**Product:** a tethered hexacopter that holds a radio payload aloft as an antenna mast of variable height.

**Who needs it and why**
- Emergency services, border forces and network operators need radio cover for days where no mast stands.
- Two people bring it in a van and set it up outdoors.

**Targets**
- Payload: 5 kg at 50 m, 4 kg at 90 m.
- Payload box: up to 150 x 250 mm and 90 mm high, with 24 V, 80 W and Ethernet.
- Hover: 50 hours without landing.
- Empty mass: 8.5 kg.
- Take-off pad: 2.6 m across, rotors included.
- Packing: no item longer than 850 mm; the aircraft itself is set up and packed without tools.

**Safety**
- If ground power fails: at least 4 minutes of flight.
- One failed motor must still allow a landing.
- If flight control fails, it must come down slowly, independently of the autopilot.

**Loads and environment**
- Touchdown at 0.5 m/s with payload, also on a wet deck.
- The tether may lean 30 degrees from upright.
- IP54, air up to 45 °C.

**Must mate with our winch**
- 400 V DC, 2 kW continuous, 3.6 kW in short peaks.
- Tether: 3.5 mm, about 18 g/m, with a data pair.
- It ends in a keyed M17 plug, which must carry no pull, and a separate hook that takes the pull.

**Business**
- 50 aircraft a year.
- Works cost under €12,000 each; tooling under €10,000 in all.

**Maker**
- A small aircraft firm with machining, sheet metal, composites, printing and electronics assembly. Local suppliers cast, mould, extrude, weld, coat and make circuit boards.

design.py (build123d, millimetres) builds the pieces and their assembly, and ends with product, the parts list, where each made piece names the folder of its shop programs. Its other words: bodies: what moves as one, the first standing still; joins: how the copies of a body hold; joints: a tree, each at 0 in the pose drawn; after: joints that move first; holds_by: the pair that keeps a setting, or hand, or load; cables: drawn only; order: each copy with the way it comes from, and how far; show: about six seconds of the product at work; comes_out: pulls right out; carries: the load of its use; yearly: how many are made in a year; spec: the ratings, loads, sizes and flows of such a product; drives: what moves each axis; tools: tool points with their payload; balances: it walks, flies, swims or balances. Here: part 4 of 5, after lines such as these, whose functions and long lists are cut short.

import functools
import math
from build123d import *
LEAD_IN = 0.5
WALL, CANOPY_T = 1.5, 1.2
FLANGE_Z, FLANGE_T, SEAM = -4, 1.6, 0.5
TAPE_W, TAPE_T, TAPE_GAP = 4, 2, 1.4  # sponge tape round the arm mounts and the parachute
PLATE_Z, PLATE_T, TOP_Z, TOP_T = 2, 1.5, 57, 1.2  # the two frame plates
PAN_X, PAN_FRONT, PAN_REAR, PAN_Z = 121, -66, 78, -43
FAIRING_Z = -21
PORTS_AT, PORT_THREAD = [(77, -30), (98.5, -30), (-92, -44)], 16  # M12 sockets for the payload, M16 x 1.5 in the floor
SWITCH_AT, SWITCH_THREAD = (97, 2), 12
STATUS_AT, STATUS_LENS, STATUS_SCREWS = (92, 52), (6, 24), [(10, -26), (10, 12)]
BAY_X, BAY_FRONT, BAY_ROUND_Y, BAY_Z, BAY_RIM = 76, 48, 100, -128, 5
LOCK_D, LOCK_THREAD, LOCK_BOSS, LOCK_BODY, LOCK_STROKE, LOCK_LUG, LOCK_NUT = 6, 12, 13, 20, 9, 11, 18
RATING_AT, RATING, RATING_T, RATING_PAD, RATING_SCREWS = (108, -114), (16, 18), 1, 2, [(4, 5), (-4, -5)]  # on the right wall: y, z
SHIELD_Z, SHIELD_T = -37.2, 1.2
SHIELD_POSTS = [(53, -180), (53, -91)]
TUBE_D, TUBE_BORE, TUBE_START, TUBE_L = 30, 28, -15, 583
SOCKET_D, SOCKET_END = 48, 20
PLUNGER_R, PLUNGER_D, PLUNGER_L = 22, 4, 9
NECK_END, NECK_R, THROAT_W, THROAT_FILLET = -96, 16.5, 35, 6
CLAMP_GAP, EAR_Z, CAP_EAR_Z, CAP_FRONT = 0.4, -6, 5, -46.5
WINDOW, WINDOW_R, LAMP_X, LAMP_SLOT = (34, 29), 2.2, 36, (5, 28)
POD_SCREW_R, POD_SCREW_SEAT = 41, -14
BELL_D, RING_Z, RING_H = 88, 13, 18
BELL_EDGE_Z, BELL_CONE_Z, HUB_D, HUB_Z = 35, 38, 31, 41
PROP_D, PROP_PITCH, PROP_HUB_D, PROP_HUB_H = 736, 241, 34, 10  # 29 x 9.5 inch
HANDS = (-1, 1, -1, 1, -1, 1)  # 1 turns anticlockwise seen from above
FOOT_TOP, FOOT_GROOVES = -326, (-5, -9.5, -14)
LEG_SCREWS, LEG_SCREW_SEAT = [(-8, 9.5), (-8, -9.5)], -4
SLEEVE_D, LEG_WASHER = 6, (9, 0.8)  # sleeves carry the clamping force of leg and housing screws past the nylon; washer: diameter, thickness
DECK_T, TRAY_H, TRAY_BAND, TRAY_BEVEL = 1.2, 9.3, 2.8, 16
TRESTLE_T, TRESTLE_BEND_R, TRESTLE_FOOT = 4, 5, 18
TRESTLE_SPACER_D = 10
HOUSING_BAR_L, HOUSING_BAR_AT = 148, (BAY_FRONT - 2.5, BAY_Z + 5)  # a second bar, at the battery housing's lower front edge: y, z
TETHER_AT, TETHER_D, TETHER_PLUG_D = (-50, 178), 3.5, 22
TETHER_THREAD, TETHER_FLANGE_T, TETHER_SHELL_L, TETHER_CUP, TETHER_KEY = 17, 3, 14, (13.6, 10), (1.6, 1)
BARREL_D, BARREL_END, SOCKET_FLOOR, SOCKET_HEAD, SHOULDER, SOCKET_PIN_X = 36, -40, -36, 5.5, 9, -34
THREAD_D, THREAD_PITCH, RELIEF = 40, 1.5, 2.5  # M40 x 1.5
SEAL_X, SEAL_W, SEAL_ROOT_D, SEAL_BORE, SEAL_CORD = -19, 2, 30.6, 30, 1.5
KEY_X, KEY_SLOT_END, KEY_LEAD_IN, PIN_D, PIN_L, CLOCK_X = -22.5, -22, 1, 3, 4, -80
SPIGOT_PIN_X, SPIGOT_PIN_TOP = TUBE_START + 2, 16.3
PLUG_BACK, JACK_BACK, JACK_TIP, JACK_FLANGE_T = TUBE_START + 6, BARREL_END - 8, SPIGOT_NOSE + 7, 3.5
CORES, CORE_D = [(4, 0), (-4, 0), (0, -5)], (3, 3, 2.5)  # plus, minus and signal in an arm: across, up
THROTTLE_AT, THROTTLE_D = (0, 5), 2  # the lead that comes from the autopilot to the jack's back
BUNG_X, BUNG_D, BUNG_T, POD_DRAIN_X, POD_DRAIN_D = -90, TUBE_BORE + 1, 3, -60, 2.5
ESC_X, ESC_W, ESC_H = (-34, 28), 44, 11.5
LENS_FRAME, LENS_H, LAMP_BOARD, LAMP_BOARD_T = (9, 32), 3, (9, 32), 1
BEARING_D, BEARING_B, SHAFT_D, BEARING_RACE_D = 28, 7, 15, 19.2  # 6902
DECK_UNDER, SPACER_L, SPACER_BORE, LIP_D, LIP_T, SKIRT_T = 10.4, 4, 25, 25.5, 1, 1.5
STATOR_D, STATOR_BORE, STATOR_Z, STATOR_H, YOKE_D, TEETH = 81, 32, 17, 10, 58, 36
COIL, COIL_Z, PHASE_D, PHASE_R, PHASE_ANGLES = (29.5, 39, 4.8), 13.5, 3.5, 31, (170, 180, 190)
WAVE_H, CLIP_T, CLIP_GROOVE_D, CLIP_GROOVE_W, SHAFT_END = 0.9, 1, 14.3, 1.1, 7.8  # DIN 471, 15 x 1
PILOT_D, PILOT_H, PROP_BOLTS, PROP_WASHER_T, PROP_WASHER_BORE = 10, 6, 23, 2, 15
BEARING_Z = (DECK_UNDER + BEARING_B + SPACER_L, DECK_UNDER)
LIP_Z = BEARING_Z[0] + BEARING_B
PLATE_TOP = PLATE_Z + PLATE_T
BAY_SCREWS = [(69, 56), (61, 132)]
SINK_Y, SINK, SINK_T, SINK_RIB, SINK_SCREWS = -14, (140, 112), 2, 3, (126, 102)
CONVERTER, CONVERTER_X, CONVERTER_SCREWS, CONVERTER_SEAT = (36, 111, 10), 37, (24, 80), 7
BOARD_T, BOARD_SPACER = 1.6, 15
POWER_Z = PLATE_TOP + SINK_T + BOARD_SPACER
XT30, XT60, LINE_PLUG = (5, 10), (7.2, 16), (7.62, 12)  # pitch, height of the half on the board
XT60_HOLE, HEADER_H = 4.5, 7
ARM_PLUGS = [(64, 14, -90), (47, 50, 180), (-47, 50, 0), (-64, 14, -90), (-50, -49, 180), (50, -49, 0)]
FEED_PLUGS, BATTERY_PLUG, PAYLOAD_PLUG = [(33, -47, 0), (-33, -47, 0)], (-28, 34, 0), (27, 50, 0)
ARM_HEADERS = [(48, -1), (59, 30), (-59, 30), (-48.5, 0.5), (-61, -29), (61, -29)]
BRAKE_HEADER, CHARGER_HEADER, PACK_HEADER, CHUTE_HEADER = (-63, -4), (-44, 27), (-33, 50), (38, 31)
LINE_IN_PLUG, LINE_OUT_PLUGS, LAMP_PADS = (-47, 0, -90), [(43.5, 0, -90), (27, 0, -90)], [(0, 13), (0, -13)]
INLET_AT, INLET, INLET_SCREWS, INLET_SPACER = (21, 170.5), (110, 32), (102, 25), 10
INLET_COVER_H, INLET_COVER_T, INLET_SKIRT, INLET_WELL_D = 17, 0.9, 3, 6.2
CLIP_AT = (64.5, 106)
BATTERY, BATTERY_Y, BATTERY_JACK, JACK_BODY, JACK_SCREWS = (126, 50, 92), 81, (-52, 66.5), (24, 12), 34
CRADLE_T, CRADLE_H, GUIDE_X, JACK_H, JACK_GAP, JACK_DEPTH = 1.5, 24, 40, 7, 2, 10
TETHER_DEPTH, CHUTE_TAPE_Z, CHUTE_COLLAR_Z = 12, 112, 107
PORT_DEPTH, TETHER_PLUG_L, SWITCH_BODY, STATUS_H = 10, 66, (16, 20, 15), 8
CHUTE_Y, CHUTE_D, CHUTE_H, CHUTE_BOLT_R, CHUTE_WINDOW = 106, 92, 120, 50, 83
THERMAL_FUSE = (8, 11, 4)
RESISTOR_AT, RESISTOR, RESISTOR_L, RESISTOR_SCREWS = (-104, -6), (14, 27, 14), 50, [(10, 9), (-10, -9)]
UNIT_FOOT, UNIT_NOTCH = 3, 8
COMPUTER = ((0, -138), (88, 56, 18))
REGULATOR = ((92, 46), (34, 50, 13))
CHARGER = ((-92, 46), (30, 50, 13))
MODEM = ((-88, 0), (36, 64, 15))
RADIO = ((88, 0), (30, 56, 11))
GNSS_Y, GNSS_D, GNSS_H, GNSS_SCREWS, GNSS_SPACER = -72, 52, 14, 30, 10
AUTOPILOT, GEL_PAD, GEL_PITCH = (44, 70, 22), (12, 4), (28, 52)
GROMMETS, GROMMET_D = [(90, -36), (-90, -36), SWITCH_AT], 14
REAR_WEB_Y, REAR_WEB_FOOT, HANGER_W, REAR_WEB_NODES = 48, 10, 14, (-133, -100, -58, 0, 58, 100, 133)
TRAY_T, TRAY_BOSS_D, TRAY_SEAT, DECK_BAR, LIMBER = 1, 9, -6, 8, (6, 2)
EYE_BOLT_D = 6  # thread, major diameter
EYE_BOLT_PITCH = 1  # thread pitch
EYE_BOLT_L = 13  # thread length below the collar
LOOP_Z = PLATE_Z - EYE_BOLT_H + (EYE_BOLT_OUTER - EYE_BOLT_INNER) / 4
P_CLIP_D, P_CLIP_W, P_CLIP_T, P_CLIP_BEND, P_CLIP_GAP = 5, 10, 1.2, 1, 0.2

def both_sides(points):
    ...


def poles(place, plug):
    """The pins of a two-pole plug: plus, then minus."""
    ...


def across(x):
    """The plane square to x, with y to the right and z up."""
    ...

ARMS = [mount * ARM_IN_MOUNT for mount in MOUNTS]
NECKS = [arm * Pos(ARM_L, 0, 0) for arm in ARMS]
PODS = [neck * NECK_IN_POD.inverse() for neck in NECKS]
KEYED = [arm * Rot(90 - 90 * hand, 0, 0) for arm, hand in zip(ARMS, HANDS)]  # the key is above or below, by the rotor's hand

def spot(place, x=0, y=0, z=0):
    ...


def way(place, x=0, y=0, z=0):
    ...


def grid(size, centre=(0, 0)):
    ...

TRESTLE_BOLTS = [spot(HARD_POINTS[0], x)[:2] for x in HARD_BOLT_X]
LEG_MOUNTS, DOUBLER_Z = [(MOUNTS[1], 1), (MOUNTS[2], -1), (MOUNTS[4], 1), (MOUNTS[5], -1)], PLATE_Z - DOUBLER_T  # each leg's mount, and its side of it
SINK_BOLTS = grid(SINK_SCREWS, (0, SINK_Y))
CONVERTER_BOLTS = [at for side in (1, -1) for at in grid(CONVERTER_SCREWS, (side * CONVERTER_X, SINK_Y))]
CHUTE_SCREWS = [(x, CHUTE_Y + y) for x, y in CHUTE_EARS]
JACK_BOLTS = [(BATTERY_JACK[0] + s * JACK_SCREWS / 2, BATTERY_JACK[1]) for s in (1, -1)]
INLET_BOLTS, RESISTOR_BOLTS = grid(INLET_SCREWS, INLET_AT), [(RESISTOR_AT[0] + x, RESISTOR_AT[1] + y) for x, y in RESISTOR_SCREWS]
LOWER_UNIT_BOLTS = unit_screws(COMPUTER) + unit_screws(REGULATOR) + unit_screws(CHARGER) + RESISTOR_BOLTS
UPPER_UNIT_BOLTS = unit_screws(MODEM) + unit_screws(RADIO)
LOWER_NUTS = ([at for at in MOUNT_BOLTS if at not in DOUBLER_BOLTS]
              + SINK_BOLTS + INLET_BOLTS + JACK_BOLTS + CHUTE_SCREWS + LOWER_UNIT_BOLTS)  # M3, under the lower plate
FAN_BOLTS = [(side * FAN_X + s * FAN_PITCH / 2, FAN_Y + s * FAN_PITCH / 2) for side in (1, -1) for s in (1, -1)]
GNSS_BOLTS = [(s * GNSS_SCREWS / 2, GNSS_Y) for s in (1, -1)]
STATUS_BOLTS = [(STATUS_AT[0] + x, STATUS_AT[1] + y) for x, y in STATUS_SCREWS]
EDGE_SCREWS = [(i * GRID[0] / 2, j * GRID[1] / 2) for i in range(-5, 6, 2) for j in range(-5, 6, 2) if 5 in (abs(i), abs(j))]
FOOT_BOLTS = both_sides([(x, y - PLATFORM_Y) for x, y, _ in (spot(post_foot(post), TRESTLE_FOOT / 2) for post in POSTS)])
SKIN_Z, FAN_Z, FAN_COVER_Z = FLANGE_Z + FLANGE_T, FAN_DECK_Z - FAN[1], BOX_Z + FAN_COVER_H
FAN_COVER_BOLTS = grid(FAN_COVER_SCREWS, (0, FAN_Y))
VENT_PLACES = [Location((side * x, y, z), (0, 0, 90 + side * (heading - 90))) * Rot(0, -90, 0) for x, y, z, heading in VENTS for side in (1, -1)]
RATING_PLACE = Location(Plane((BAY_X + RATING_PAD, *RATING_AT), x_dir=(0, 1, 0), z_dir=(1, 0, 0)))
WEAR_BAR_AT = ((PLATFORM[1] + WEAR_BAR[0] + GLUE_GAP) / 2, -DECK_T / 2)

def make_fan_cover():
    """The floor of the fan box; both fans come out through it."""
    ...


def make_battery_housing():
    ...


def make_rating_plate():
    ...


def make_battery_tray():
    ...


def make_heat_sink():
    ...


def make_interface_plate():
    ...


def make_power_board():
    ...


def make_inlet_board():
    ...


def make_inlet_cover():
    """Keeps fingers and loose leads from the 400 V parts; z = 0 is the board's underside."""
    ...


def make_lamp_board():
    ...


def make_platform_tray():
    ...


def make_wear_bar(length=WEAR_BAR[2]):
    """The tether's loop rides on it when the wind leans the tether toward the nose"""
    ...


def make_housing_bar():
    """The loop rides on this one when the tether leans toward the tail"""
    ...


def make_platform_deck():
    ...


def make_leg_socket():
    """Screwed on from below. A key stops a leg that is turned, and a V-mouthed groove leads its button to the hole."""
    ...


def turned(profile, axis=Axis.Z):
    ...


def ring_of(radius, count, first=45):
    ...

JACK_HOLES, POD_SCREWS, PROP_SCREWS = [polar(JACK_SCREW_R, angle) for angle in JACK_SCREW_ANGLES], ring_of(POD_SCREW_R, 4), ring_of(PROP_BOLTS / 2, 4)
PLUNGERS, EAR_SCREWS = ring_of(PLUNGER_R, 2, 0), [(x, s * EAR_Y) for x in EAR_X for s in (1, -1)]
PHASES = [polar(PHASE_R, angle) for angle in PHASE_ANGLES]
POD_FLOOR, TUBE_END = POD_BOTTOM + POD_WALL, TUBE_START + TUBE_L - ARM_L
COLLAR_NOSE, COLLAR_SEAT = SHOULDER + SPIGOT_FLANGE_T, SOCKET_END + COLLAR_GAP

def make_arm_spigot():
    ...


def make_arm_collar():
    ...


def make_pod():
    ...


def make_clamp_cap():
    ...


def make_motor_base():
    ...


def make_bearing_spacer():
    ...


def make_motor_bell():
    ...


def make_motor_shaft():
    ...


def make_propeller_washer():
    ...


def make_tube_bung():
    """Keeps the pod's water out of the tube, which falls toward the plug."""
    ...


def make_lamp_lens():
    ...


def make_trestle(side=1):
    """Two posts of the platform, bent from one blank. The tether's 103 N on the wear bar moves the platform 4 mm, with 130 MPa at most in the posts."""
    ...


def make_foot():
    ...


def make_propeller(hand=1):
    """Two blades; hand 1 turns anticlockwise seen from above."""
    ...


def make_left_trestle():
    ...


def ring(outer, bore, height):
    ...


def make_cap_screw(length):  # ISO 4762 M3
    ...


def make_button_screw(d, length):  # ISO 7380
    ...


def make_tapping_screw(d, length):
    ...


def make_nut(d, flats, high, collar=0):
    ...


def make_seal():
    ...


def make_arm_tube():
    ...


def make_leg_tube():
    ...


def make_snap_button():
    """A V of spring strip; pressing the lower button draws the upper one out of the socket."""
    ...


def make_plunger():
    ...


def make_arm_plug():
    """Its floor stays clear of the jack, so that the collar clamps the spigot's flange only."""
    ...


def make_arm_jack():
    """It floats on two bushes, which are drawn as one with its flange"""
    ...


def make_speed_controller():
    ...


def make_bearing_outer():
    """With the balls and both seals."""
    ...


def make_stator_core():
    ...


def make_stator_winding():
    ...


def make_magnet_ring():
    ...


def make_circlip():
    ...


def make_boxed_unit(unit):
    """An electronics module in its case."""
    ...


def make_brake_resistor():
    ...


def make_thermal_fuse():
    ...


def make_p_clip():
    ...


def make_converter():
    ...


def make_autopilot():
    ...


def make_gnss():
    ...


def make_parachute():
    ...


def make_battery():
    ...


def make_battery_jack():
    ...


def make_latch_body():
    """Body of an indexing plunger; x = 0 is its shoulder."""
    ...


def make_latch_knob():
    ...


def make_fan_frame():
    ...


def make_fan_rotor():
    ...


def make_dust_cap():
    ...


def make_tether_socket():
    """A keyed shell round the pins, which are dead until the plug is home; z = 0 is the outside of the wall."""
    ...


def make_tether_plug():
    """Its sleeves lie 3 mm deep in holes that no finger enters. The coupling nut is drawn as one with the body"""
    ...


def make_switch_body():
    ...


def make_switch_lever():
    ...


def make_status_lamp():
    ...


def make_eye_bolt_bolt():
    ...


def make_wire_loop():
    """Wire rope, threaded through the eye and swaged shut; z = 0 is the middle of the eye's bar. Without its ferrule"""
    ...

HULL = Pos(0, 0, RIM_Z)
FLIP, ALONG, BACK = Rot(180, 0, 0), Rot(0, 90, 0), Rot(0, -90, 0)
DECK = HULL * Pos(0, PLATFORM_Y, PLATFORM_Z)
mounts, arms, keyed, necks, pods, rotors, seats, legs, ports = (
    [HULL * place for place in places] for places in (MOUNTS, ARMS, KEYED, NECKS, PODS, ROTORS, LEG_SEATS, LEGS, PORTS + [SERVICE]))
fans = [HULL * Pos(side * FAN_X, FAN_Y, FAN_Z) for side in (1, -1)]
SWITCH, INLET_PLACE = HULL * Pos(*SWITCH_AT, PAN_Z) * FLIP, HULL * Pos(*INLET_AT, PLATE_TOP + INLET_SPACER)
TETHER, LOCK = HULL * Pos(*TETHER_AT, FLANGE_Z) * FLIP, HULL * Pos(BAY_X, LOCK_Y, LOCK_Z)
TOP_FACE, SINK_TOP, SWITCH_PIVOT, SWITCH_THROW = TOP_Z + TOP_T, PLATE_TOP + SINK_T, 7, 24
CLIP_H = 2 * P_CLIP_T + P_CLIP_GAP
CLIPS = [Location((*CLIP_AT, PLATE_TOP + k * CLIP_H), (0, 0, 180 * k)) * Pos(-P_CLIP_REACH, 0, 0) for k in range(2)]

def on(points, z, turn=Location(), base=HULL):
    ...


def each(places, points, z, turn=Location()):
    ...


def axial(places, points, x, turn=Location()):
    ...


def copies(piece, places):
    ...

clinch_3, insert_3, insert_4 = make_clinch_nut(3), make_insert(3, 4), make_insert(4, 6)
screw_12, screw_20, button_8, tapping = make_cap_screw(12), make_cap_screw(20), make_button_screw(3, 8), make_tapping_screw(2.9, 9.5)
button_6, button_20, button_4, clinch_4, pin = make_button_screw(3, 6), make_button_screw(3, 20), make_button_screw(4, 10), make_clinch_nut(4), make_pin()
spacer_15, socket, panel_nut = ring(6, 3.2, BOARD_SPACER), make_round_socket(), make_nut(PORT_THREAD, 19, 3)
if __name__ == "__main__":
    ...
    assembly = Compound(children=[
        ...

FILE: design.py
        *copies(pin, each(keyed, [(KEY_X, 0)], BARREL_D / 2 - PIN_L)),  # Key pin
        *copies(make_arm_jack(), keyed),  # Arm jack
        *copies(button_8, axial(keyed, JACK_HOLES, BARREL_END - JACK_FLANGE_T, BACK)),  # Jack screw
        *copies(make_arm_spigot(), keyed),  # Arm spigot
        *copies(make_seal(), axial(arms, [(0, 0)], SEAL_X + SEAL_W / 2, ALONG)),  # Arm seal
        *copies(make_arm_plug(), keyed),  # Arm plug
        *copies(pin, each(keyed, [(SPIGOT_PIN_X, 0)], SPIGOT_PIN_TOP - PIN_L)),  # Spigot pin
        *copies(make_arm_collar(), arms),  # Arm collar
        *copies(make_plunger(), axial(arms, PLUNGERS, COLLAR_SEAT)),  # Ball plunger
        *copies(make_arm_tube(), arms),  # Arm tube
        *copies(make_tube_bung(), [neck * Location(across(BUNG_X)) for neck in necks]),  # Tube bung
        *copies(make_pod(), pods),  # Pod
        *copies(make_clamp_cap(), necks),  # Clamp cap
        *copies(make_cap_screw(10), each(necks, EAR_SCREWS, CAP_EAR_Z)),  # Clamp screw
        *copies(pin, each(necks, [(CLOCK_X, 0)], NECK_R - PIN_L)),  # Tube pin
        *copies(make_speed_controller(), each(pods, [(0, 0)], POD_FLOOR)),  # Speed controller
        *copies(make_lamp_lens(), each(pods, [(LAMP_X, 0)], POD_FLOOR)),  # Lamp lens
        *copies(make_lamp_board(), each(pods, [(LAMP_X, 0)], POD_FLOOR + LENS_H + LAMP_BOARD_T, FLIP)),  # Lamp board
        *copies(make_motor_base(), pods),  # Motor base
        *copies(screw_20, each(pods, POD_SCREWS, POD_SCREW_SEAT, FLIP)),  # Motor screw
        *copies(make_bearing_outer(), [pod * Pos(0, 0, z) for pod in pods for z in BEARING_Z]),  # Bearing outer ring
        *copies(ring(BEARING_RACE_D, SHAFT_D, BEARING_B), [pod * Pos(0, 0, z) for pod in pods for z in BEARING_Z]),  # Bearing inner ring
        *copies(make_bearing_spacer(), each(pods, [(0, 0)], DECK_UNDER + BEARING_B)),  # Bearing spacer
        *copies(make_stator_core(), each(pods, [(0, 0)], STATOR_Z)),  # Stator core
        *copies(make_stator_winding(), each(pods, [(0, 0)], STATOR_Z)),  # Stator winding
        *copies(make_magnet_ring(), each(rotors, [(0, 0)], RING_Z)),  # Magnet ring
        *copies(make_motor_bell(), rotors),  # Motor bell
        *copies(make_motor_shaft(), rotors),  # Motor shaft
        *copies(ring(22, SHAFT_D + 0.2, WAVE_H), each(rotors, [(0, 0)], LIP_Z)),  # Wave washer
        *copies(make_circlip(), each(rotors, [(0, 0)], DECK_UNDER - CLIP_T)),  # Circlip
        *copies(make_propeller(-1), each(rotors[::2], [(0, 0)], HUB_Z)),  # Propeller CW
        *copies(make_propeller(1), each(rotors[1::2], [(0, 0)], HUB_Z)),  # Propeller CCW
        *copies(make_propeller_washer(), each(rotors, [(0, 0)], HUB_Z + PROP_HUB_H)),  # Propeller washer
        *copies(button_20, each(rotors, PROP_SCREWS, HUB_Z + PROP_HUB_H + PROP_WASHER_T)),  # Propeller screw
        *copies(make_leg_socket(), seats),  # Leg socket
        *copies(ring(SLEEVE_D, 4.3, DOUBLER_Z - FLANGE_Z - LEG_SCREW_SEAT), each(seats, LEG_SCREWS, LEG_SCREW_SEAT)),  # Leg sleeve
        *copies(ring(LEG_WASHER[0], 4.3, LEG_WASHER[1]), each(seats, LEG_SCREWS, LEG_SCREW_SEAT - LEG_WASHER[1])),  # Leg washer
        *copies(make_button_screw(4, 16), each(seats, LEG_SCREWS, LEG_SCREW_SEAT - LEG_WASHER[1], FLIP)),  # Leg screw
        *copies(make_leg_tube(), legs),  # Leg tube
        *copies(make_snap_button(), legs),  # Snap button
        *copies(make_foot(), each(legs, [(0, 0)], FOOT_TOP)),  # Foot
        HULL * make_trestle(),  # Right trestle-1
        HULL * make_left_trestle(),  # Left trestle-1
        *copies(ring(TRESTLE_SPACER_D, 5.3, PLATE_Z - FLANGE_Z), on(both_sides(TRESTLE_BOLTS), FLANGE_Z)),  # Trestle spacer
        *copies(make_button_screw(5, 20), on(both_sides(TRESTLE_BOLTS), FLANGE_Z - TRESTLE_T, FLIP)),  # Trestle bolt
        DECK * make_platform_tray(),  # Platform tray-1
        DECK * Pos(0, 0, -DECK_T) * make_platform_deck(),  # Platform deck-1
        DECK * Pos(0, *WEAR_BAR_AT) * make_wear_bar(),  # Wear bar-1
        *copies(make_button_screw(3, 12), on(EDGE_SCREWS, TRAY_SEAT, FLIP, DECK)),  # Edge screw
        *copies(clinch_3, on(EDGE_SCREWS, 0, base=DECK)),  # Deck nut
        *copies(insert_4, on(FOOT_BOLTS, -DECK_T, base=DECK)),  # Platform insert
        *copies(make_button_screw(4, 12), on(FOOT_BOLTS, TRESTLE_T, base=DECK)),  # Platform screw
        HULL * Pos(0, 0, SHIELD_Z) * make_interface_plate(),  # Interface plate-1
        *copies(spacer_15, on(both_sides(SHIELD_POSTS), SHIELD_Z + SHIELD_T)),  # Interface spacer
        *copies(insert_3, on(both_sides(SHIELD_POSTS), FAIRING_Z, FLIP)),  # Interface insert
        *copies(button_20, on(both_sides(SHIELD_POSTS), SHIELD_Z, FLIP)),  # Interface screw
        HULL * make_battery_housing(),  # Battery housing-1
        HULL * Pos(0, *HOUSING_BAR_AT) * make_housing_bar(),  # Housing bar-1
        HULL * RATING_PLACE * make_rating_plate(),  # Rating plate-1
        *copies(make_tapping_screw(2.2, 6.5), on(RATING_SCREWS, RATING_T, base=HULL * RATING_PLACE)),  # Rating screw
        *copies(insert_3, on(both_sides(BAY_SCREWS), FLANGE_Z)),  # Housing insert
        *copies(ring(SLEEVE_D, 3.2, PLATE_Z - FLANGE_Z), on(both_sides(BAY_SCREWS), FLANGE_Z)),  # Housing sleeve
        *copies(screw_12, on(both_sides(BAY_SCREWS), PLATE_TOP)),  # Housing screw
        HULL * make_battery_tray(),  # Battery tray-1
        HULL * Pos(0, BATTERY_Y, BAY_Z + 2) * make_battery(),  # Battery-1
        HULL * Pos(*BATTERY_JACK, PLATE_TOP) * make_battery_jack(),  # Battery jack-1
        *copies(screw_12, on(JACK_BOLTS, PLATE_TOP + JACK_H)),  # Battery jack screw
        LOCK * make_latch_body(),  # Latch body-1
        LOCK * make_latch_knob(),  # Latch knob-1
        LOCK * Pos(-LOCK_BOSS, 0, 0) * BACK * make_nut(LOCK_THREAD, LOCK_NUT, 6),  # Latch nut-1
        LOCK * turned([(0, 14), (3.4, 14), (3.4, 20), (2.6, 21), (0, 21)], Axis.X),  # Latch button-1
        HULL * Pos(0, SINK_Y, PLATE_TOP) * make_heat_sink(),  # Heat sink-1
        *copies(make_converter(), on([(CONVERTER_X, SINK_Y), (-CONVERTER_X, SINK_Y)], SINK_TOP)),  # Converter
        *copies(screw_12, on(CONVERTER_BOLTS, SINK_TOP + CONVERTER_SEAT)),  # Converter screw
        HULL * Pos(0, SINK_Y, POWER_Z) * make_power_board(),  # Power board-1
        *copies(spacer_15, on(SINK_BOLTS, SINK_TOP)),  # Board spacer
        *copies(make_cap_screw(25), on(SINK_BOLTS, POWER_Z + BOARD_T)),  # Board screw
        INLET_PLACE * make_inlet_board(),  # Inlet board-1
        *copies(ring(6, 3.2, INLET_SPACER), on(INLET_BOLTS, PLATE_TOP)),  # Inlet spacer
        INLET_PLACE * make_inlet_cover(),  # Inlet cover-1
        *copies(make_button_screw(3, 16), on(grid(INLET_SCREWS), BOARD_T + INLET_COVER_T, base=INLET_PLACE)),  # Inlet screw
        *copies(make_p_clip(), [HULL * clip for clip in CLIPS]),  # Cable clip
        HULL * Pos(*CLIP_AT, PLATE_TOP + 2 * CLIP_H) * button_4,  # Clip screw-1
        HULL * make_fan_cover(),  # Fan cover-1
        *copies(tapping, on(FAN_COVER_BOLTS, FAN_COVER_Z - WALL, FLIP)),  # Cover screw
        *copies(make_fan_frame(), fans),  # Fan frame
        *copies(make_fan_rotor(), fans),  # Fan rotor
        *copies(make_tapping_screw(3.5, 22), on(FAN_BOLTS, FAN_Z, FLIP)),  # Fan screw
        HULL * Pos(0, 0, PLATE_Z) * FLIP * Rot(0, 0, 90) * make_eye_bolt_bolt(),  # Tether anchor-1
        HULL * Pos(0, 0, SINK_TOP) * make_nut(6, 10, 5.2, 1.8),  # Anchor nut-1
        HULL * Pos(0, 0, LOOP_Z) * make_wire_loop(),  # Tether loop-1
        TETHER * make_tether_socket(),  # Tether socket-1
        TETHER * make_tether_plug(),  # Tether plug-1
        *copies(socket, ports[:2]),  # Payload socket
        ports[2] * socket,  # Ethernet socket-1
        ports[3] * socket,  # Service socket-1
        ports[2] * make_dust_cap(),  # Dust cap-1
        *copies(panel_nut, [port * Pos(0, 0, -WALL) * FLIP for port in ports] + [HULL * Pos(*TETHER_AT, PLATE_TOP)]),  # Panel nut
        SWITCH * make_switch_body(),  # Stop switch-1
        SWITCH * Location((0, 0, SWITCH_PIVOT), (-SWITCH_THROW / 2, 0, 0)) * make_switch_lever(),  # Stop lever-1
        SWITCH * make_nut(SWITCH_THREAD, 17, 4),  # Switch nut-1
        HULL * Pos(*STATUS_AT, PAN_Z + WALL) * make_status_lamp(),  # Status lamp-1
        *copies(button_6, on(STATUS_BOLTS, PAN_Z, FLIP)),  # Lamp screw
        HULL * Pos(0, CHUTE_Y, PLATE_TOP) * make_parachute(),  # Parachute-1
        HULL * Pos(0, CHUTE_Y, CHUTE_TAPE_Z) * ring(CHUTE_D + 2 * TAPE_T, CHUTE_D, TAPE_W),  # Parachute tape-1

        *copies(button_8, on(CHUTE_SCREWS, PLATE_TOP + UNIT_FOOT)),  # Parachute screw
        HULL * Pos(*COMPUTER[0], PLATE_TOP) * make_boxed_unit(COMPUTER),  # Companion computer-1
        HULL * Pos(*REGULATOR[0], PLATE_TOP) * make_boxed_unit(REGULATOR),  # Payload regulator-1
        HULL * Pos(*CHARGER[0], PLATE_TOP) * make_boxed_unit(CHARGER),  # Battery charger-1
        HULL * Pos(*RESISTOR_AT, PLATE_TOP) * make_brake_resistor(),  # Brake resistor-1
        HULL * Pos(*RESISTOR_AT, PLATE_TOP + RESISTOR[2]) * make_thermal_fuse(),  # Thermal fuse-1
        HULL * Pos(*MODEM[0], TOP_FACE) * make_boxed_unit(MODEM),  # Tether modem-1
        HULL * Pos(*RADIO[0], TOP_FACE) * make_boxed_unit(RADIO),  # Backup radio-1
        *copies(button_8, on(LOWER_UNIT_BOLTS, PLATE_TOP + UNIT_FOOT) + on(UPPER_UNIT_BOLTS, TOP_FACE + UNIT_FOOT)),  # Unit screw
        HULL * Pos(0, 0, TOP_FACE + GEL_PAD[1]) * make_autopilot(),  # Flight controller-1
        *copies(turned([(0, 0), (GEL_PAD[0] / 2, 0), (GEL_PAD[0] / 2, GEL_PAD[1]), (0, GEL_PAD[1])]), on(grid(GEL_PITCH), TOP_FACE)),  # Gel pad
        HULL * Pos(0, GNSS_Y, TOP_FACE + GNSS_SPACER) * make_gnss(),  # GNSS receiver-1
        *copies(ring(6, 3.2, GNSS_SPACER), on(GNSS_BOLTS, TOP_FACE)),  # GNSS spacer
        *copies(make_button_screw(3, 16), on(GNSS_BOLTS, TOP_Z, FLIP)),  # GNSS screw
    ])


def names(piece, count, first=0):
    return [f"{piece}-{first + n + 1}" for n in range(count)]


def of(k, piece, count):
    """The copies of a piece that belong to arm or leg k."""
    return names(piece, count, k * count)


def made(folder, material, finish, *threads):
    return {"folder": folder, "material": material, "finish": finish} | ({"threads": list(threads)} if threads else {})


def bought(name, material, finish, grams, *threads, **more):
    return {"bought": name, "material": material, "finish": finish, "grams": grams} | ({"threads": list(threads)} if threads else {}) | more


def thread(male, d, pitch, start, end):
    return {"male": male, "d": d, "pitch": pitch, "from": start, "to": end}


def tapped(points, d, z0, z1):
    return [thread(False, d, {3: 0.5, 4: 0.7}[d], (x, y, z0), (x, y, z1)) for x, y in points]


def boxed(name, grams):
    return bought(name, "aluminium case", "dark grey paint", grams)


def put(what, direction=None, travel=0, **more):
    step = {"put": [what] if isinstance(what, str) else what}
    return step | ({"from": direction, "travel": travel} if direction else {}) | more


def group(name, *steps):
    return {"group": name, "steps": list(steps)}


Z_UP, Z_DOWN, AFT, RIGHT, LEFT = (0, 0, 1), (0, 0, -1), (0, 1, 0), (1, 0, 0), (-1, 0, 0)
GREY, BLACK = "#b4b6c0 paint", "#1c1c1e anodised"
ALU, STRONG_ALU, BENT_ALU = "aluminium 6061-T6", "aluminium 7075-T6", "aluminium 5052-H32"
MOTOR = "frameless outrunner motor kit 8110, 36N42P, 100 KV, 50 V, 25 A"
FAN_NAME, SWITCH_NAME = "sealed brushless fan motor with impeller, 50 mm square, 12 V 4 W", "sealed toggle switch M12, two-pole, 10 A 60 V DC"
LOCK_NAME = "safety indexing plunger M12 x 1.5, pin 6 x 9, knob with release button, spring 8 to 24 N"
PORT_MALE = thread(True, PORT_THREAD, 1.5, (0, 0, -PORT_DEPTH), (0, 0, 0))
PORT_FEMALE, PLUG_MALE = thread(False, 12, 1, (0, 0, -5), (0, 0, 4)), thread(True, 12, 1, (0, 0, -3), (0, 0, 4))
# Machine screws in metal are set with medium thread-locker, which isn't listed as a join
STANDARD = {name: standard for standard, pieces in {
    "INSERT M4x6": ["Rim insert", "Platform insert"], "INSERT M3x4": ["Interface insert", "Housing insert"],
    "CLINCH M3": ["Clinch nut M3", "Deck nut", "Web nut", "Avionics nut", "Doubler nut"], "CLINCH M4": ["Clinch nut M4"],
    "ISO4762 M3x12": ["Housing screw", "Converter screw", "Battery jack screw"], "ISO4762 M3x25": ["Board screw"],
    "ISO7380 M3x6": ["Lamp screw", "Web screw"], "ISO7380 M5x20": ["Trestle bolt"],
    "ISO7380 M3x8": ["Frame bolt", "Mount screw", "Jack screw", "Unit screw", "Parachute screw", "Hard point foot screw"],
    "ISO7380 M3x12": ["Edge screw"], "ISO7380 M3x16": ["GNSS screw", "Inlet screw"], "ISO7380 M3x20": ["Propeller screw", "Interface screw"],
    "ISO7380 M4x8": ["Rim screw", "Hard point top screw"], "ISO7380 M4x10": ["Clip screw"], "ISO7380 M4x12": ["Platform screw"],
    "TAPPING 2.9x9.5": ["Cover screw"], "TAPPING 3.5x22": ["Fan screw"], "ISO7040 M6": ["Anchor nut"], "ISO4035 M12x1.5": ["Latch nut"],
    "ISO2338 3x4": ["Key pin", "Tube pin", "Socket pin", "Spigot pin"], "ORING 30x1.5": ["Arm seal"]}.items() for name in pieces}
PIECES = {name: {"bought": standard} for name, standard in STANDARD.items()} | {
    "Bearing outer ring": {"bought": "BEARING 6902", "grams": 10.5},  # 16 g in all
    "Bearing inner ring": {"bought": "BEARING 6902", "grams": 5.5},
    "Clamp screw": {"bought": "ISO4762 M3x10", "finish": "blackened steel"},
    "Motor screw": {"bought": "ISO4762 M3x20", "finish": "blackened steel"},
    "Leg screw": {"bought": "ISO7380 M4x16", "finish": "blackened steel"},
    "Rating screw": {"bought": "TAPPING 2.2x6.5", "finish": "blackened steel"},
    "Lower hull": made("lower_hull", "PA12", GREY),
    "Tail floor": made("tail_floor", "PA12", GREY),
    "Upper hull": made("upper_hull", "PA12", GREY),
    "Tail cover": made("tail_cover", "PA12", GREY),
    "Hull gasket": made("hull_gasket", "foam", "black rubber"),  # closed-cell EPDM sponge, as are duct gasket and bungs
    "Duct gasket": made("duct_gasket", "foam", "black rubber"),
    "Tube bung": made("tube_bung", "foam", "black rubber"),
    "Fan cover": made("fan_cover", "PA12", GREY),
    "Battery housing": made("battery_housing", "PA12", GREY),
    "Battery tray": made("battery_tray", "PA12", GREY),
    "Lower plate": made("lower_plate", ALU, BLACK),
    "Leg doubler": made("leg_doubler", ALU, BLACK),
    "Upper plate": made("upper_plate", ALU, BLACK),
    "Side web": made("side_web", ALU, BLACK),
    "Front web": made("front_web", BENT_ALU, BLACK),
    "Rear web": made("rear_web", BENT_ALU, BLACK),
    "Arm mount": made("arm_mount", ALU, BLACK),
    "Hard point": made("hard_point", ALU, BLACK),
    "Mount cover": made("mount_cover", "PA12", GREY),
    "Inlet cover": made("inlet_cover", "PA12", "white plastic"),
    "Rating plate": made("rating_plate", ALU, "aluminium"),
    "Wear bar": made("wear_bar", "stainless steel 304", "stainless steel"),
    "Housing bar": made("housing_bar", "stainless steel 304", "stainless steel"),
    "Arm socket": made("arm_socket", STRONG_ALU, BLACK, thread(False, THREAD_D, THREAD_PITCH, (SHOULDER + RELIEF, 0, 0), (SOCKET_END, 0, 0))),
    "Arm spigot": made("arm_spigot", STRONG_ALU, BLACK),
    "Arm collar": made("arm_collar", STRONG_ALU, BLACK, thread(True, THREAD_D, THREAD_PITCH, (COLLAR_NOSE, 0, 0), (COLLAR_SEAT - RELIEF, 0, 0))),
    "Pod": made("pod", ALU, BLACK),
    "Clamp cap": made("clamp_cap", ALU, BLACK),
    "Motor base": made("motor_base", ALU, BLACK),
    "Bearing spacer": made("bearing_spacer", ALU, "aluminium"),
    "Motor bell": made("motor_bell", ALU, BLACK),  # an alloy that bears the press fit in rain
    "Motor shaft": made("motor_shaft", "stainless steel 303", "stainless steel"),
    "Propeller washer": made("propeller_washer", ALU, BLACK),
    "Lamp lens": made("lamp_lens", "PETG", "#202024 plastic"),
    "Lamp board": made("lamp_board", "FR4", "green plastic"),
    "Power board": made("power_board", "FR4", "green plastic"),
    "Inlet board": made("inlet_board", "FR4", "green plastic"),
    "Heat sink": made("heat_sink", "aluminium 6063-T6", "aluminium"),
    "Leg socket": made("leg_socket", "PA12", "black plastic"),
    "Foot": made("foot", "rubber EPDM", "black rubber"),
    "Right trestle": made("right_trestle", BENT_ALU, GREY),
    "Left trestle": made("left_trestle", BENT_ALU, GREY),
    "Platform tray": made("platform_tray", "PA12", GREY),
    "Platform deck": made("platform_deck", ALU, GREY),
    "Interface plate": made("interface_plate", "phenolic laminate", "#303034 plastic"),
    "Arm tube": bought("roll-wrapped carbon tube 30 x 28, cut to 583", "carbon fibre", "#2a2a2c plastic", 79.5),
    "Leg tube": bought("roll-wrapped carbon tube 14 x 12, cut to 340", "carbon fibre", "#2a2a2c plastic", 20.5),
    "Propeller CW": bought("carbon propeller 29 x 9.5, clockwise", "carbon fibre", "#2a2a2c plastic", 70),
    "Propeller CCW": bought("carbon propeller 29 x 9.5, anticlockwise", "carbon fibre", "#2a2a2c plastic", 70),
    "Stator core": bought(MOTOR, "electrical steel", "#8a9a4a paint", 85),
    "Stator winding": bought(MOTOR, "copper", "copper", 45),
    "Magnet ring": bought(MOTOR, "steel and NdFeB", "#1c1c1e paint", 62),
    "Speed controller": bought("potted sensorless speed controller 60 V 40 A, PWM input, speed output, hardware enable, 12 V auxiliary output",
                               "aluminium and potting", "#101012 paint", 42),
    "Wave washer": bought("wave spring washer 15 x 22 x 0.25, for 15 mm shaft, 35 N", "spring steel", "bright steel", 0.4,
                          flexible=True),  # 1.8 high when free; drawn as a plain ring of its fitted height
    "Circlip": bought("shaft circlip DIN 471 15 x 1, groove 14.3 x 1.1", "spring steel", "blackened steel", 0.7, flexible=True),
    "Ball plunger": bought("ball plunger M4 x 9, slot, stainless, 4 to 9 N", "stainless steel", "chrome", 0.7,
                           thread(True, PLUNGER_D, 0.7, (0, 0, 0), (PLUNGER_L, 0, 0))),
    "Arm plug": bought("keyed blind-mate plug, 2 x 30 A and 4 signal contacts", "PA66 and brass", "black plastic", 7),
    "Arm jack": bought("keyed blind-mate panel jack on floating bushes, 2 x 30 A and 4 signal contacts", "PA66 and brass", "yellow plastic", 9),
    "Snap button": bought("tube snap button 4 mm with release button, for 14 mm tube", "spring steel", "blackened steel", 2, flexible=True),
    "Interface spacer": bought("aluminium round spacer M3 x 15, plain, outside 6", "aluminium", "aluminium", 0.8),
    "Board spacer": bought("aluminium round spacer M3 x 15, plain, outside 6", "aluminium", "aluminium", 0.8),
    "Trestle spacer": bought("aluminium round spacer M5 x 6, plain, outside 10", "aluminium", "aluminium", 0.9),
    "Housing sleeve": bought("aluminium round spacer M3 x 6, plain, outside 6", "aluminium", "aluminium", 0.3),
    "Leg sleeve": bought("aluminium round spacer M4 x 8, plain, outside 6", "aluminium", "aluminium", 0.3),
    "Leg washer": bought("stainless plain washer M4, 9 x 0.8", "stainless steel", "stainless steel", 0.3),
    "Inlet spacer": bought("nylon round spacer M3 x 10, plain, outside 6", "pa6", "white plastic", 0.2),
    "Cable clip": bought("nylon P-clip 5 mm, 10 wide, M4, black", "pa6", "black plastic", 0.6, flexible=True),
    "Bridle eye": bought("forged stainless eye strap, holes 3.4 on 34, 300 daN", "stainless steel", "stainless steel", 3.5),
    "Quick link": bought("stainless quick link 2.5 mm with screw gate, 100 daN", "stainless steel", "stainless steel", 3.3),
    "Strop grommet": bought("slit cable grommet, groove 14 x 1.5, bore 3", "rubber", "grey rubber", 1.2),
    "GNSS spacer": bought("aluminium round spacer M3 x 10, plain, outside 6", "aluminium", "aluminium", 0.5),
    "Side tape": bought("self-adhesive EPDM sponge tape 4 x 2, cut to 153", "foam", "grey rubber", 0.2),
    "Corner tape": bought("self-adhesive EPDM sponge tape 4 x 2, cut to 156", "foam", "grey rubber", 0.2),
    "Parachute tape": bought("self-adhesive EPDM sponge tape 4 x 2, cut to 295", "foam", "grey rubber", 0.4),
    "Vent plug": bought("porous sintered breather plug 3.5 x 3, water-repellent, bond-in", "sintered stainless steel", "blackened steel", 0.15),
    "Grommet": bought("membrane grommet, groove 14 x 1.5", "rubber", "black rubber", 1),  # its pierced membrane is drawn as a bore
    "Gel pad": bought("self-adhesive silicone gel pad 12 x 4", "silicone", "blue rubber", 0.5),
    "Battery": bought("smart lithium battery pack 11S 40.7 V 4.4 Ah 20 C, with balancing protection board, soft-start output switch, CAN gauge and thermistor",
                      "lithium cells", "#28406e plastic", 1050),
    "Battery jack": bought("blind-mate battery connector, 2 x 90 A and 4 signal contacts, with fuse 80 A", "PA66 and brass", "yellow plastic", 19),
    "Brake resistor": bought("aluminium-housed wirewound resistor 4.7 ohm 25 W", "aluminium", "#c8a030 anodised", 14),
    "Thermal fuse": bought("flat thermal fuse 115 C, 15 A 60 V DC, insulated leads", "ceramic", "white plastic", 1.2),
    "Latch body": bought(LOCK_NAME, "steel", "blackened steel", 16, thread(True, LOCK_THREAD, 1.5, (-LOCK_BODY, 0, 0), (0, 0, 0))),
    "Latch knob": bought(LOCK_NAME, "stainless steel and polyamide", "black plastic", 12),
    "Latch button": bought(LOCK_NAME, "polyamide", "#d01820 plastic", 1),
    "Converter": bought("isolated 8:1 bus converter 400 V to 50 V, 1750 W, reverse-blocking output", "potted module", "#38383c paint", 145),
    "Fan frame": bought(FAN_NAME, "pbt, glass-filled", "black plastic", 18.6),
    "Fan rotor": bought(FAN_NAME, "pbt, glass-filled", "dark grey plastic", 12.8),
    "Tether anchor": bought("eye bolt M6, 75 kg, stainless A2", "stainless steel", "stainless steel", 45,
                            thread(True, EYE_BOLT_D, EYE_BOLT_PITCH, (0, 0, -EYE_BOLT_L), (0, 0, 0))),
    "Tether loop": bought("stainless wire rope 2 mm, 7 x 7, nylon-coated to 2.5, with swage ferrule, 200 daN", "stainless wire rope", "stainless steel", 8, flexible=True),
    "Tether socket": bought("sealed hybrid panel connector M17, keyed, male pins, 630 V 14 A with late-mating data pair", "brass and PA66", "nickel", 20,
                            thread(True, TETHER_THREAD, 1, (0, 0, TETHER_FLANGE_T), (0, 0, TETHER_SHELL_L)),
                            thread(True, PORT_THREAD, 1.5, (0, 0, -TETHER_DEPTH), (0, 0, 0))),
    "Tether plug": bought("sealed hybrid cable plug M17, keyed, touch-proof female contacts, 630 V 14 A, with strain relief", "brass and PA66", "black plastic", 32,
                          thread(False, TETHER_THREAD, 1, (0, 0, TETHER_SHELL_L - TETHER_CUP[1] + LEAD_IN + 1), (0, 0, TETHER_SHELL_L))),
    "Payload socket": bought("circular connector M12, T-coded, panel, front mount, 63 V 12 A", "brass and PA66", "nickel", 14, PORT_MALE, PORT_FEMALE),
    "Ethernet socket": bought("circular connector M12, D-coded, panel, front mount", "brass and PA66", "nickel", 14, PORT_MALE, PORT_FEMALE),
    "Service socket": bought("circular connector M12, A-coded, 8 pins, panel, plastic shell", "PA66", "black plastic", 6, PORT_MALE, PORT_FEMALE),
    "Dust cap": bought("dust cap for M12 socket", "aluminium", "chrome", 9, PLUG_MALE),
    "Panel nut": bought("panel nut M16 x 1.5", "brass", "nickel", 2.8, thread(False, PORT_THREAD, 1.5, (0, 0, 0), (0, 0, 3))),
    "Stop switch": bought(SWITCH_NAME, "brass and thermoset", "black plastic", 14, thread(True, SWITCH_THREAD, 0.75, (0, 0, -WALL), (0, 0, 9))),
    "Stop lever": bought(SWITCH_NAME, "brass", "chrome", 3),
    "Switch nut": bought("panel nut M12 x 0.75", "brass", "blackened steel", 3, thread(False, SWITCH_THREAD, 0.75, (0, 0, 0), (0, 0, 4))),
    "Status lamp": bought("sealed LED status lamp 5 V 0.3 W", "polycarbonate", "white plastic", 8, *tapped(STATUS_SCREWS, 3, 0, 6)),
    "Parachute": bought("rescue parachute for 16 kg in spring canister, with Y-bridle and two sewn strops, own cell, fall trigger, "
                        "termination receiver and motor cut-off relay", "nylon in a composite tube", GREY, 435),
    "Battery charger": boxed("11S lithium charger module, 50 V in, constant 1 A to 46.2 V, thermistor input, input lockout", 28),
    "Companion computer": boxed("companion computer with Ethernet switch, 12 V 8 W", 80),
    "Payload regulator": boxed("fused DC-DC converter 48 V to 24 V, 96 W", 45),
    "Tether modem": boxed("two-wire Ethernet modem 100 Mb/s, 12 V 3 W", 35),
    "Backup radio": boxed("telemetry radio 868 MHz with patch antenna, 5 V 2 W", 22),
    "Flight controller": bought("autopilot with three inertial units, two barometers, two supply inputs and a latching port for each motor, 5 V 3 W",
                                "aluminium case", "orange paint", 70),
    "GNSS receiver": bought("satellite receiver with antenna and compass, 5 V 1 W", "ABS case", "black plastic", 36,
                            *tapped(ring_of(GNSS_SCREWS / 2, 2, 0), 3, 0, 7)),
}


def arm_joins(k):
    n = k + 1
    pairs = {"press": [("Key pin", "Arm socket"), ("Socket pin", "Arm mount"), ("Spigot pin", "Arm spigot"), ("Tube pin", "Clamp cap"), ("Motor shaft", "Motor bell")],
             "glue": [("Arm tube", "Arm spigot"), ("Arm plug", "Arm spigot"), ("Speed controller", "Pod"), ("Lamp lens", "Pod"),
                      ("Lamp board", "Lamp lens"), ("Stator core", "Motor base"), ("Magnet ring", "Motor bell"), ("Arm socket", "Arm mount"),
                      ("Tube bung", "Arm tube"), ("Mount cover", "Arm socket")],  # these two are bedded in sealant
             "clamp": [("Arm tube", "Pod"), ("Arm tube", "Clamp cap")]}
    return ([[f"{a}-{n}", f"{b}-{n}", how] for how, listed in pairs.items() for a, b in listed]
            + [[outer, f"Motor base-{n}", "press"] for outer in of(k, "Bearing outer ring", 2)]  # with retaining compound, to hold when hot
            + [[inner, f"Motor shaft-{n}", "glue"] for inner in of(k, "Bearing inner ring", 2)]  # a retaining compound that lets go when warmed
            + [[mount_tape(k), f"Mount cover-{n}", "glue"]])


def mount_tape(k):
    return f"Corner tape-{k - k // 3}" if k % 3 else f"Side tape-{k // 3 + 1}"


def propeller(k):
    return f"Propeller {'CCW' if HANDS[k] > 0 else 'CW'}-{k // 2 + 1}"


def mount_steps(k):
    n, out, inward = k + 1, way(arms[k], 1), way(arms[k], -1)
    return [group(f"socket {n}", put(f"Arm socket-{n}"), put(f"Key pin-{n}", way(keyed[k], 0, 0, 1), 10), put(f"Mount cover-{n}", inward, 55)),
            group(f"mount {n}", put(f"Arm mount-{n}"), put(f"@socket {n}", out, 50), put(f"Socket pin-{n}", way(arms[k], 0, 0, 1), 15),
                  put(f"Arm jack-{n}", inward, 40), put(of(k, "Jack screw", 2), inward, 30), put(mount_tape(k), Z_UP, 70)),
            put(f"@mount {n}", Z_UP, 150), put(of(k, "Mount screw", 4), Z_UP, 70)]


def arm_steps(k):
    n, out, inward, over = k + 1, way(arms[k], 1), way(arms[k], -1), way(necks[k], 0, 0, 1)
    upper, lower = zip(of(k, "Bearing outer ring", 2), of(k, "Bearing inner ring", 2))
    return [group(f"rotor {n}", put(f"Motor bell-{n}"), put(f"Motor shaft-{n}", Z_UP, 50), put(f"Magnet ring-{n}", Z_DOWN, 30),
                  put(f"Wave washer-{n}", Z_DOWN, 40)),
            group(f"motor {n}", put(f"Motor base-{n}"), put(list(upper), Z_DOWN, 40), put(f"Bearing spacer-{n}", Z_DOWN, 40),
                  put(list(lower), Z_DOWN, 30), put([f"Stator core-{n}", f"Stator winding-{n}"], Z_UP, 30), put(f"@rotor {n}", Z_UP, 40),
                  put(f"Circlip-{n}", Z_DOWN, 20)),
            group(f"pod {n}", put(f"Pod-{n}"), put(f"Lamp lens-{n}", Z_UP, 30), put(f"Lamp board-{n}", Z_UP, 30),
                  put(f"Speed controller-{n}", Z_UP, 30), put(f"@motor {n}", Z_UP, 30), put(of(k, "Motor screw", 4), Z_DOWN, 30)),
            group(f"arm {n}", put(f"Arm spigot-{n}"), put(f"Arm plug-{n}", out, 80), put(f"Spigot pin-{n}", way(keyed[k], 0, 0, 1), 10),
                  put(f"Arm seal-{n}", inward, 20), put(f"Arm tube-{n}", out, 70), put(f"Tube bung-{n}", out, 40),
                  put(f"Arm collar-{n}", out, TUBE_L), put(of(k, "Ball plunger", 2), out, 20),
                  put(f"@pod {n}", out, 50), put(f"Clamp cap-{n}", over, 60), put(f"Tube pin-{n}", over, 20), put(of(k, "Clamp screw", 4), over, 30)),
            put(f"@arm {n}", out, 80), put(propeller(k), Z_UP, 30), put(f"Propeller washer-{n}", Z_UP, 20),
            put(of(k, "Propeller screw", 4), Z_UP, 30)]


def leg_steps(k):
    n, down = k + 1, way(legs[k], 0, 0, -1)
    return [group(f"leg {n}", put(f"Leg tube-{n}"), put(f"Snap button-{n}", way(legs[k], 0, 0, 1), 90), put(f"Foot-{n}", down, 30)),
            put(f"@leg {n}", down, 50)]


def socket_steps(name, nut, place, way_out):
    return [put(name, way(place, 0, 0, 1), 16), put(f"Panel nut-{nut}", path=[way(place, 0, 0, -12), way_out])]


LATCH, WEBS = ["Latch knob-1", "Latch button-1"], names("Side web", 4) + ["Front web-1", "Rear web-1"]
ORDER = [
    put("Lower hull-1"), put("Tail floor-1", Z_UP, 20), put(names("Interface insert", 4), Z_DOWN, 10), put(names("Trestle spacer", 4) + names("Housing sleeve", 4), Z_UP, 10),
    *(step for n, name in enumerate(names("Payload socket", 2) + ["Ethernet socket-1"]) for step in socket_steps(name, n + 1, ports[n], (0, 0, 60))),
    *socket_steps("Service socket-1", 4, ports[3], (0, 0, -40)),
    put("Dust cap-1", Z_DOWN, 20),
    put(["Stop switch-1", "Stop lever-1"], Z_UP, 80), put("Switch nut-1", Z_DOWN, 30),
    put("Status lamp-1", Z_UP, 60), put(names("Lamp screw", 2), Z_DOWN, 20),
    *(group(f"doubler {k + 1}", put(f"Leg doubler-{k + 1}"), put(of(k, "Doubler nut", 2), Z_DOWN, 10)) for k in range(4)),
    group("frame", put("Lower plate-1"), put(names("Clinch nut M3", len(LOWER_NUTS)) + ["Clinch nut M4-11"], Z_DOWN, 10),
          put(names("Clinch nut M4", 10), Z_UP, 10), *(put(f"@doubler {n}", Z_DOWN, 10) for n in range(1, 5)),
          put(names("Hard point", 2), Z_UP, 10), put(names("Hard point foot screw", 2), Z_DOWN, 20),
          put(names("Grommet", 3), Z_UP, 10), put("Heat sink-1", Z_UP, 40), put("Tether anchor-1", Z_DOWN, 50), put("Anchor nut-1", Z_UP, 20),
          put(names("Converter", 2), Z_UP, 20), put(names("Converter screw", 8), Z_UP, 20), put(names("Board spacer", 4), Z_UP, 20),
          put("Power board-1", Z_UP, 20), put(names("Board screw", 4), Z_UP, 30), put(names("Inlet spacer", 4), Z_UP, 10),
          put("Inlet board-1", Z_UP, 10), put("Inlet cover-1", Z_UP, 30), put(names("Inlet screw", 4), Z_UP, 40),
          put("Cable clip-1", Z_UP, 20), put("Cable clip-2", Z_UP, 20), put("Clip screw-1", Z_UP, 20),
          put(["Battery jack-1", "Companion computer-1", "Payload regulator-1", "Battery charger-1", "Brake resistor-1"], Z_UP, 60),
          put(names("Unit screw", 8) + names("Battery jack screw", 2), Z_UP, 30), put("Thermal fuse-1", Z_UP, 20), put("Duct gasket-1", Z_DOWN, 50)),
    put("@frame", Z_UP, 60), put(names("Rim screw", 2, 8), Z_DOWN, 20), put("Tether loop-1", in_place="threaded"),
    put("Tether socket-1", Z_DOWN, 20), put("Panel nut-5", Z_UP, 20),
    *(put([f"Fan frame-{n}", f"Fan rotor-{n}"], Z_DOWN, 40) for n in (1, 2)), put(names("Fan screw", 4), Z_DOWN, 50),
    put("Fan cover-1", Z_DOWN, 20), put(names("Cover screw", 4), Z_DOWN, 20),
    *(put(f"Leg socket-{k + 1}", way(legs[k], 0, 0, -1), 60) for k in range(4)), put(names("Leg sleeve", 8), Z_DOWN, 50), put(names("Leg washer", 8), Z_DOWN, 50),
    put(names("Leg screw", 8), Z_DOWN, 50),
    group("housing", put("Battery housing-1"), put(names("Housing insert", 4), Z_UP, 10), put("Latch nut-1", LEFT, 25),
          put("Rating plate-1", RIGHT, 10), put(names("Rating screw", 2), RIGHT, 10), put("Housing bar-1", Z_DOWN, 10)),
    put("@housing", Z_DOWN, 80),
    put(names("Housing screw", 4), Z_UP, 30), put("Hull gasket-1", Z_UP, 160),
    *(step for k in range(6) for step in mount_steps(k)),
    group("front web", put("Front web-1"), put(names("Web nut", 2), Z_DOWN, 10)), put("@front web", Z_UP, 70),
    group("rear web", put("Rear web-1"), put(names("Web nut", 5, 2), Z_DOWN, 10)), put("@rear web", Z_UP, 70), put(names("Side web", 4), Z_UP, 70),
    group("avionics", put("Upper plate-1"), put(names("Avionics nut", 4), Z_DOWN, 10),
          put(["Tether modem-1", "Backup radio-1"] + names("Gel pad", 4) + names("GNSS spacer", 2), Z_UP, 20),
          put(["Flight controller-1", "GNSS receiver-1"], Z_UP, 20), put(names("Unit screw", 4, 8), Z_UP, 30), put(names("GNSS screw", 2), Z_DOWN, 20)),
    put("@avionics", Z_UP, 100), put(names("Bridle eye", 2), Z_UP, 20),
    put(names("Frame bolt", 24) + names("Web screw", 7) + names("Hard point top screw", 2), Z_UP, 40),
    put("Parachute-1", Z_UP, 80), put(names("Parachute screw", 4), Z_UP, 140), put("Parachute tape-1", in_place="wound"),
    group("canopy", put("Upper hull-1"), put("Tail cover-1", AFT, 20), put(names("Rim insert", 8), Z_DOWN, 10),
          *(put(f"Vent plug-{n + 1}", way(vent, z=-1), 10) for n, vent in enumerate(VENT_PLACES))),
    put("@canopy", Z_UP, 160), put(names("Rim screw", 8), Z_DOWN, 20),
    put(names("Strop grommet", 2), Z_UP, 20), put(names("Quick link", 2), Z_UP, 20),
    put(["Right trestle-1", "Left trestle-1"], path=[(0, 0, -2), (0, -300, 0)]), put(names("Trestle bolt", 4), Z_DOWN, 200),
    put(names("Interface spacer", 4), Z_DOWN, 20), put("Interface plate-1", Z_DOWN, 160), put(names("Interface screw", 4), Z_DOWN, 30),
    group("deck", put("Platform deck-1"), put(names("Deck nut", 20), Z_UP, 10)),
    group("platform", put("Platform tray-1"), put(names("Platform insert", 4), Z_UP, 10), put("@deck", Z_UP, 10),
          put(names("Edge screw", 20), Z_DOWN, 20), put("Wear bar-1", Z_UP, 10)),
    put("@platform", Z_DOWN, 60), put(names("Platform screw", 4), Z_UP, 20),
    *(step for k in range(6) for step in arm_steps(k)),
    group("battery", put("Battery tray-1"), put("Battery-1", Z_UP, 50)),
    put("@battery", Z_DOWN, 110), put(["Latch body-1", *LATCH], RIGHT, 40),
    *(step for k in range(4) for step in leg_steps(k)),
    put("Tether plug-1", Z_DOWN, 80),
]


# Cables. Each ends in a keyed plug; the halves on the boards are drawn and those on the cables aren't
POLES, BEND = ("red rubber", "black rubber"), 3.1  # bend radius in diameters
BOARD_TOP, INLET_TOP, CONVERTER_Z = POWER_Z + BOARD_T, PLATE_TOP + INLET_SPACER + BOARD_T, SINK_TOP + CONVERTER[2] / 2
CONVERTER_FRONT, CONVERTER_REAR = SINK_Y - CONVERTER[1] / 2, SINK_Y + CONVERTER[1] / 2
COMPUTER_REAR, COMPUTER_TOP = COMPUTER[0][1] + COMPUTER[1][1] / 2, PLATE_TOP + COMPUTER[1][2]
LINK_Z, PORT_TOP, TETHER_TOP = TOP_FACE + 7.5, PAN_Z + PORT_DEPTH, FLANGE_Z + TETHER_DEPTH


def cable(d, finish, corners, base=HULL, radius=0):
    """A cable in straight runs between corners, which it rounds."""
    points, radius = [Vector(corner) for corner in corners], radius or BEND * d
    runs = [(end - start).normalized() for start, end in zip(points, points[1:])]
    route = [(points[0], runs[0])]
    for corner, into, out in zip(points[1:], runs, runs[1:]):
        half = math.radians(into.get_angle(out)) / 2
        reach, crown = radius * math.tan(half), corner + (out - into).normalized() * (radius / math.cos(half) - radius)
        route += [(corner - into * reach, into), (crown, (into + out).normalized()), (corner + out * reach, out)]
    route.append((points[-1], runs[-1]))
    return {"d": d, "finish": finish, "through": [["airframe", spot(base, *point), way(base, *direction)] for point, direction in route]}


def upright(at, *heights):
    return [(*at[:2], z) for z in heights]


def riser(at, z, plug_h=HEADER_H):
    """Up from a plug of the power board."""
    return upright((at[0], at[1] + SINK_Y), BOARD_TOP + plug_h, z)


def grommet(k, u, v, high=20, low=-7):
    """Down through a grommet, at u (outward) and v from its middle."""
    x, y = GROMMETS[k]
    return upright((x + math.copysign(1, x) * u, y + v), high, low)


def mirrored(corners, side):
    return [(side * x, y, z) for x, y, z in corners]


def throttle_cable(k):
    """From the autopilot's own port for this station, down through the upper plate, to the jack."""
    fc_x, fc_y, side = AUTOPILOT[0] / 2, AUTOPILOT[1] / 2, 1 if k in (0, 1, 5) else -1
    near = 32 + 12 * HANDS[k]  # it passes over or under the other leads, as the jack is turned
    routes = ([(fc_x, -20, LINK_Z), (36, -20, LINK_Z), (52, -19, 53), (88, -22, 52), (100, -16, near)],
              [(16, fc_y, LINK_Z), (16, 46, LINK_Z), (34, 62, LINK_Z - 3), (46, 72, 50), (90, 76, 51), (100, 74, near)],
              [(16, -fc_y, LINK_Z), (16, -43, LINK_Z), (44, -54, LINK_Z - 3), (62, -74, 53), (98, -74, 53)])
    return cable(THROTTLE_D, "white rubber", mirrored(routes[(0, 1, 1, 0, 2, 2)[k]], side)
                 + [spot(KEYED[k], x, *THROTTLE_AT) for x in (JACK_BACK - 10, JACK_BACK)])


def arm_cables(k):
    key, roll, leads = KEYED[k], 90 - 90 * HANDS[k], [throttle_cable(k)]
    starts = [riser(pin, z, XT30[1]) for pin, z in zip(poles(ARM_PLUGS[k], XT30), (46, 50))] + [riser(ARM_HEADERS[k], 44 - 5 * HANDS[k])]
    if k in (1, 2):  # through the middle of the rear web's bay
        starts[2] += upright((math.copysign(66, ARM_HEADERS[k][0]), REAR_WEB_Y), 36 - 3 * HANDS[k])
    for d, finish, start, (y, z) in zip(CORE_D, (*POLES, "grey rubber"), starts, CORES):
        leads.append(cable(d, finish, start + [spot(key, x, y, z) for x in (JACK_BACK - 10, JACK_BACK)]))
        twist = [spot(ARMS[k] * Rot(roll * share, 0, 0), x, y, z) for x, share in ((50, 1), (250, 0.5), (450, 0))] if roll else []
        leads.append(cable(d, finish, [spot(key, PLUG_BACK, y, z), *twist, spot(NECKS[k], TUBE_END - 10, y, z),
                                       spot(PODS[k], ESC_X[0], y, POD_FLOOR + ESC_H / 2 + 2 + z)]))
    for at, finish in zip(PHASES, ("red rubber", "yellow rubber", "blue rubber")):
        leads.append(cable(2.5, finish, upright(at, POD_FLOOR + ESC_H, COIL_Z), pods[k]))
    for (_, y), finish in zip(LAMP_PADS, POLES):
        top = POD_FLOOR + LENS_H + LAMP_BOARD_T
        leads.append(cable(1, finish, [(ESC_X[1], -y, top + 6), *upright((LAMP_X, -y), top + 6, top)], pods[k]))
    return leads


def line_cables():
    """The 400 V side, in sheathed twin cable: from the tether's socket to the inlet board, and through the clips to both converters."""
    inlet, far, near = ((INLET_AT[0] + x, INLET_AT[1] + y) for x, y, _ in (LINE_IN_PLUG, *LINE_OUT_PLUGS))
    plug_top, (x, y), end = INLET_TOP + LINE_PLUG[1], TETHER_AT, CONVERTER_X - 3
    inner, outer = ([spot(clip, 0, s * along, P_CLIP_D / 2 + P_CLIP_T) for along in (17, -9)] for clip, s in zip(CLIPS, (1, -1)))
    routes = [[*upright((x + 1, y + 3), TETHER_TOP, TETHER_TOP + 4), (x - 17, y + 3, 58), *upright(inlet, 58, plug_top)],
              [*upright(far, plug_top, 74), *outer, (end, 54, CONVERTER_Z), (end, CONVERTER_REAR, CONVERTER_Z)],
              [*upright(near, plug_top, 78), *inner, (47, 76, 15), (24, 55, 16), (-end, 58, CONVERTER_Z), (-end, CONVERTER_REAR, CONVERTER_Z)]]
    return [cable(P_CLIP_D, "orange rubber", route) for route in routes]


def supply_cables(pole):
    """One pole of each pair of single leads: converters, battery, payload regulator and brake resistor."""
    finish, s, leads = POLES[pole], 1 - 2 * pole, []
    for place in FEED_PLUGS:
        pin = poles(place, XT60)[pole]
        leads.append(cable(3.5, finish, riser(pin, 50, XT60[1]) + upright((pin[0], CONVERTER_FRONT - 14), 50, CONVERTER_Z) + [(pin[0], CONVERTER_FRONT, CONVERTER_Z)]))
    jack, regulator = (BATTERY_JACK[0] + 6 * s, BATTERY_JACK[1]), (REGULATOR[0][0] - 11, REGULATOR[0][1] - 14 - 3 * s)
    leads.append(cable(4, finish, riser(poles(BATTERY_PLUG, XT60)[pole], 59, XT60[1]) + upright(jack, 32, PLATE_TOP + JACK_H)))
    leads.append(cable(2, finish, riser(poles(PAYLOAD_PLUG, XT30)[pole], 52 - 1.5 * s, XT30[1]) + upright(regulator, 52 - 1.5 * s, PLATE_TOP + REGULATOR[1][2])))
    end = (RESISTOR_AT[0], RESISTOR_AT[1] - s * (RESISTOR_L / 2 - 2))
    start, fuse_z, tag_z = riser((BRAKE_HEADER[0] - 2 * s, BRAKE_HEADER[1]), 39 + 9 * pole), PLATE_TOP + RESISTOR[2], PLATE_TOP + RESISTOR[2] / 2 + 1.25
    if pole:
        return leads + [cable(2, finish, start + upright(end, 19, tag_z))]
    # the resistor's plus lead runs through the thermal fuse
    fuse_end = (RESISTOR_AT[0], RESISTOR_AT[1] - THERMAL_FUSE[1] / 2, fuse_z + THERMAL_FUSE[2] / 2)
    return leads + [cable(2, finish, start + [(RESISTOR_AT[0] + 12, start[0][1], 36), *upright(RESISTOR_AT, 30, fuse_z + THERMAL_FUSE[2])]),
                    cable(2, finish, [fuse_end, *upright(end, fuse_end[2], tag_z)])]
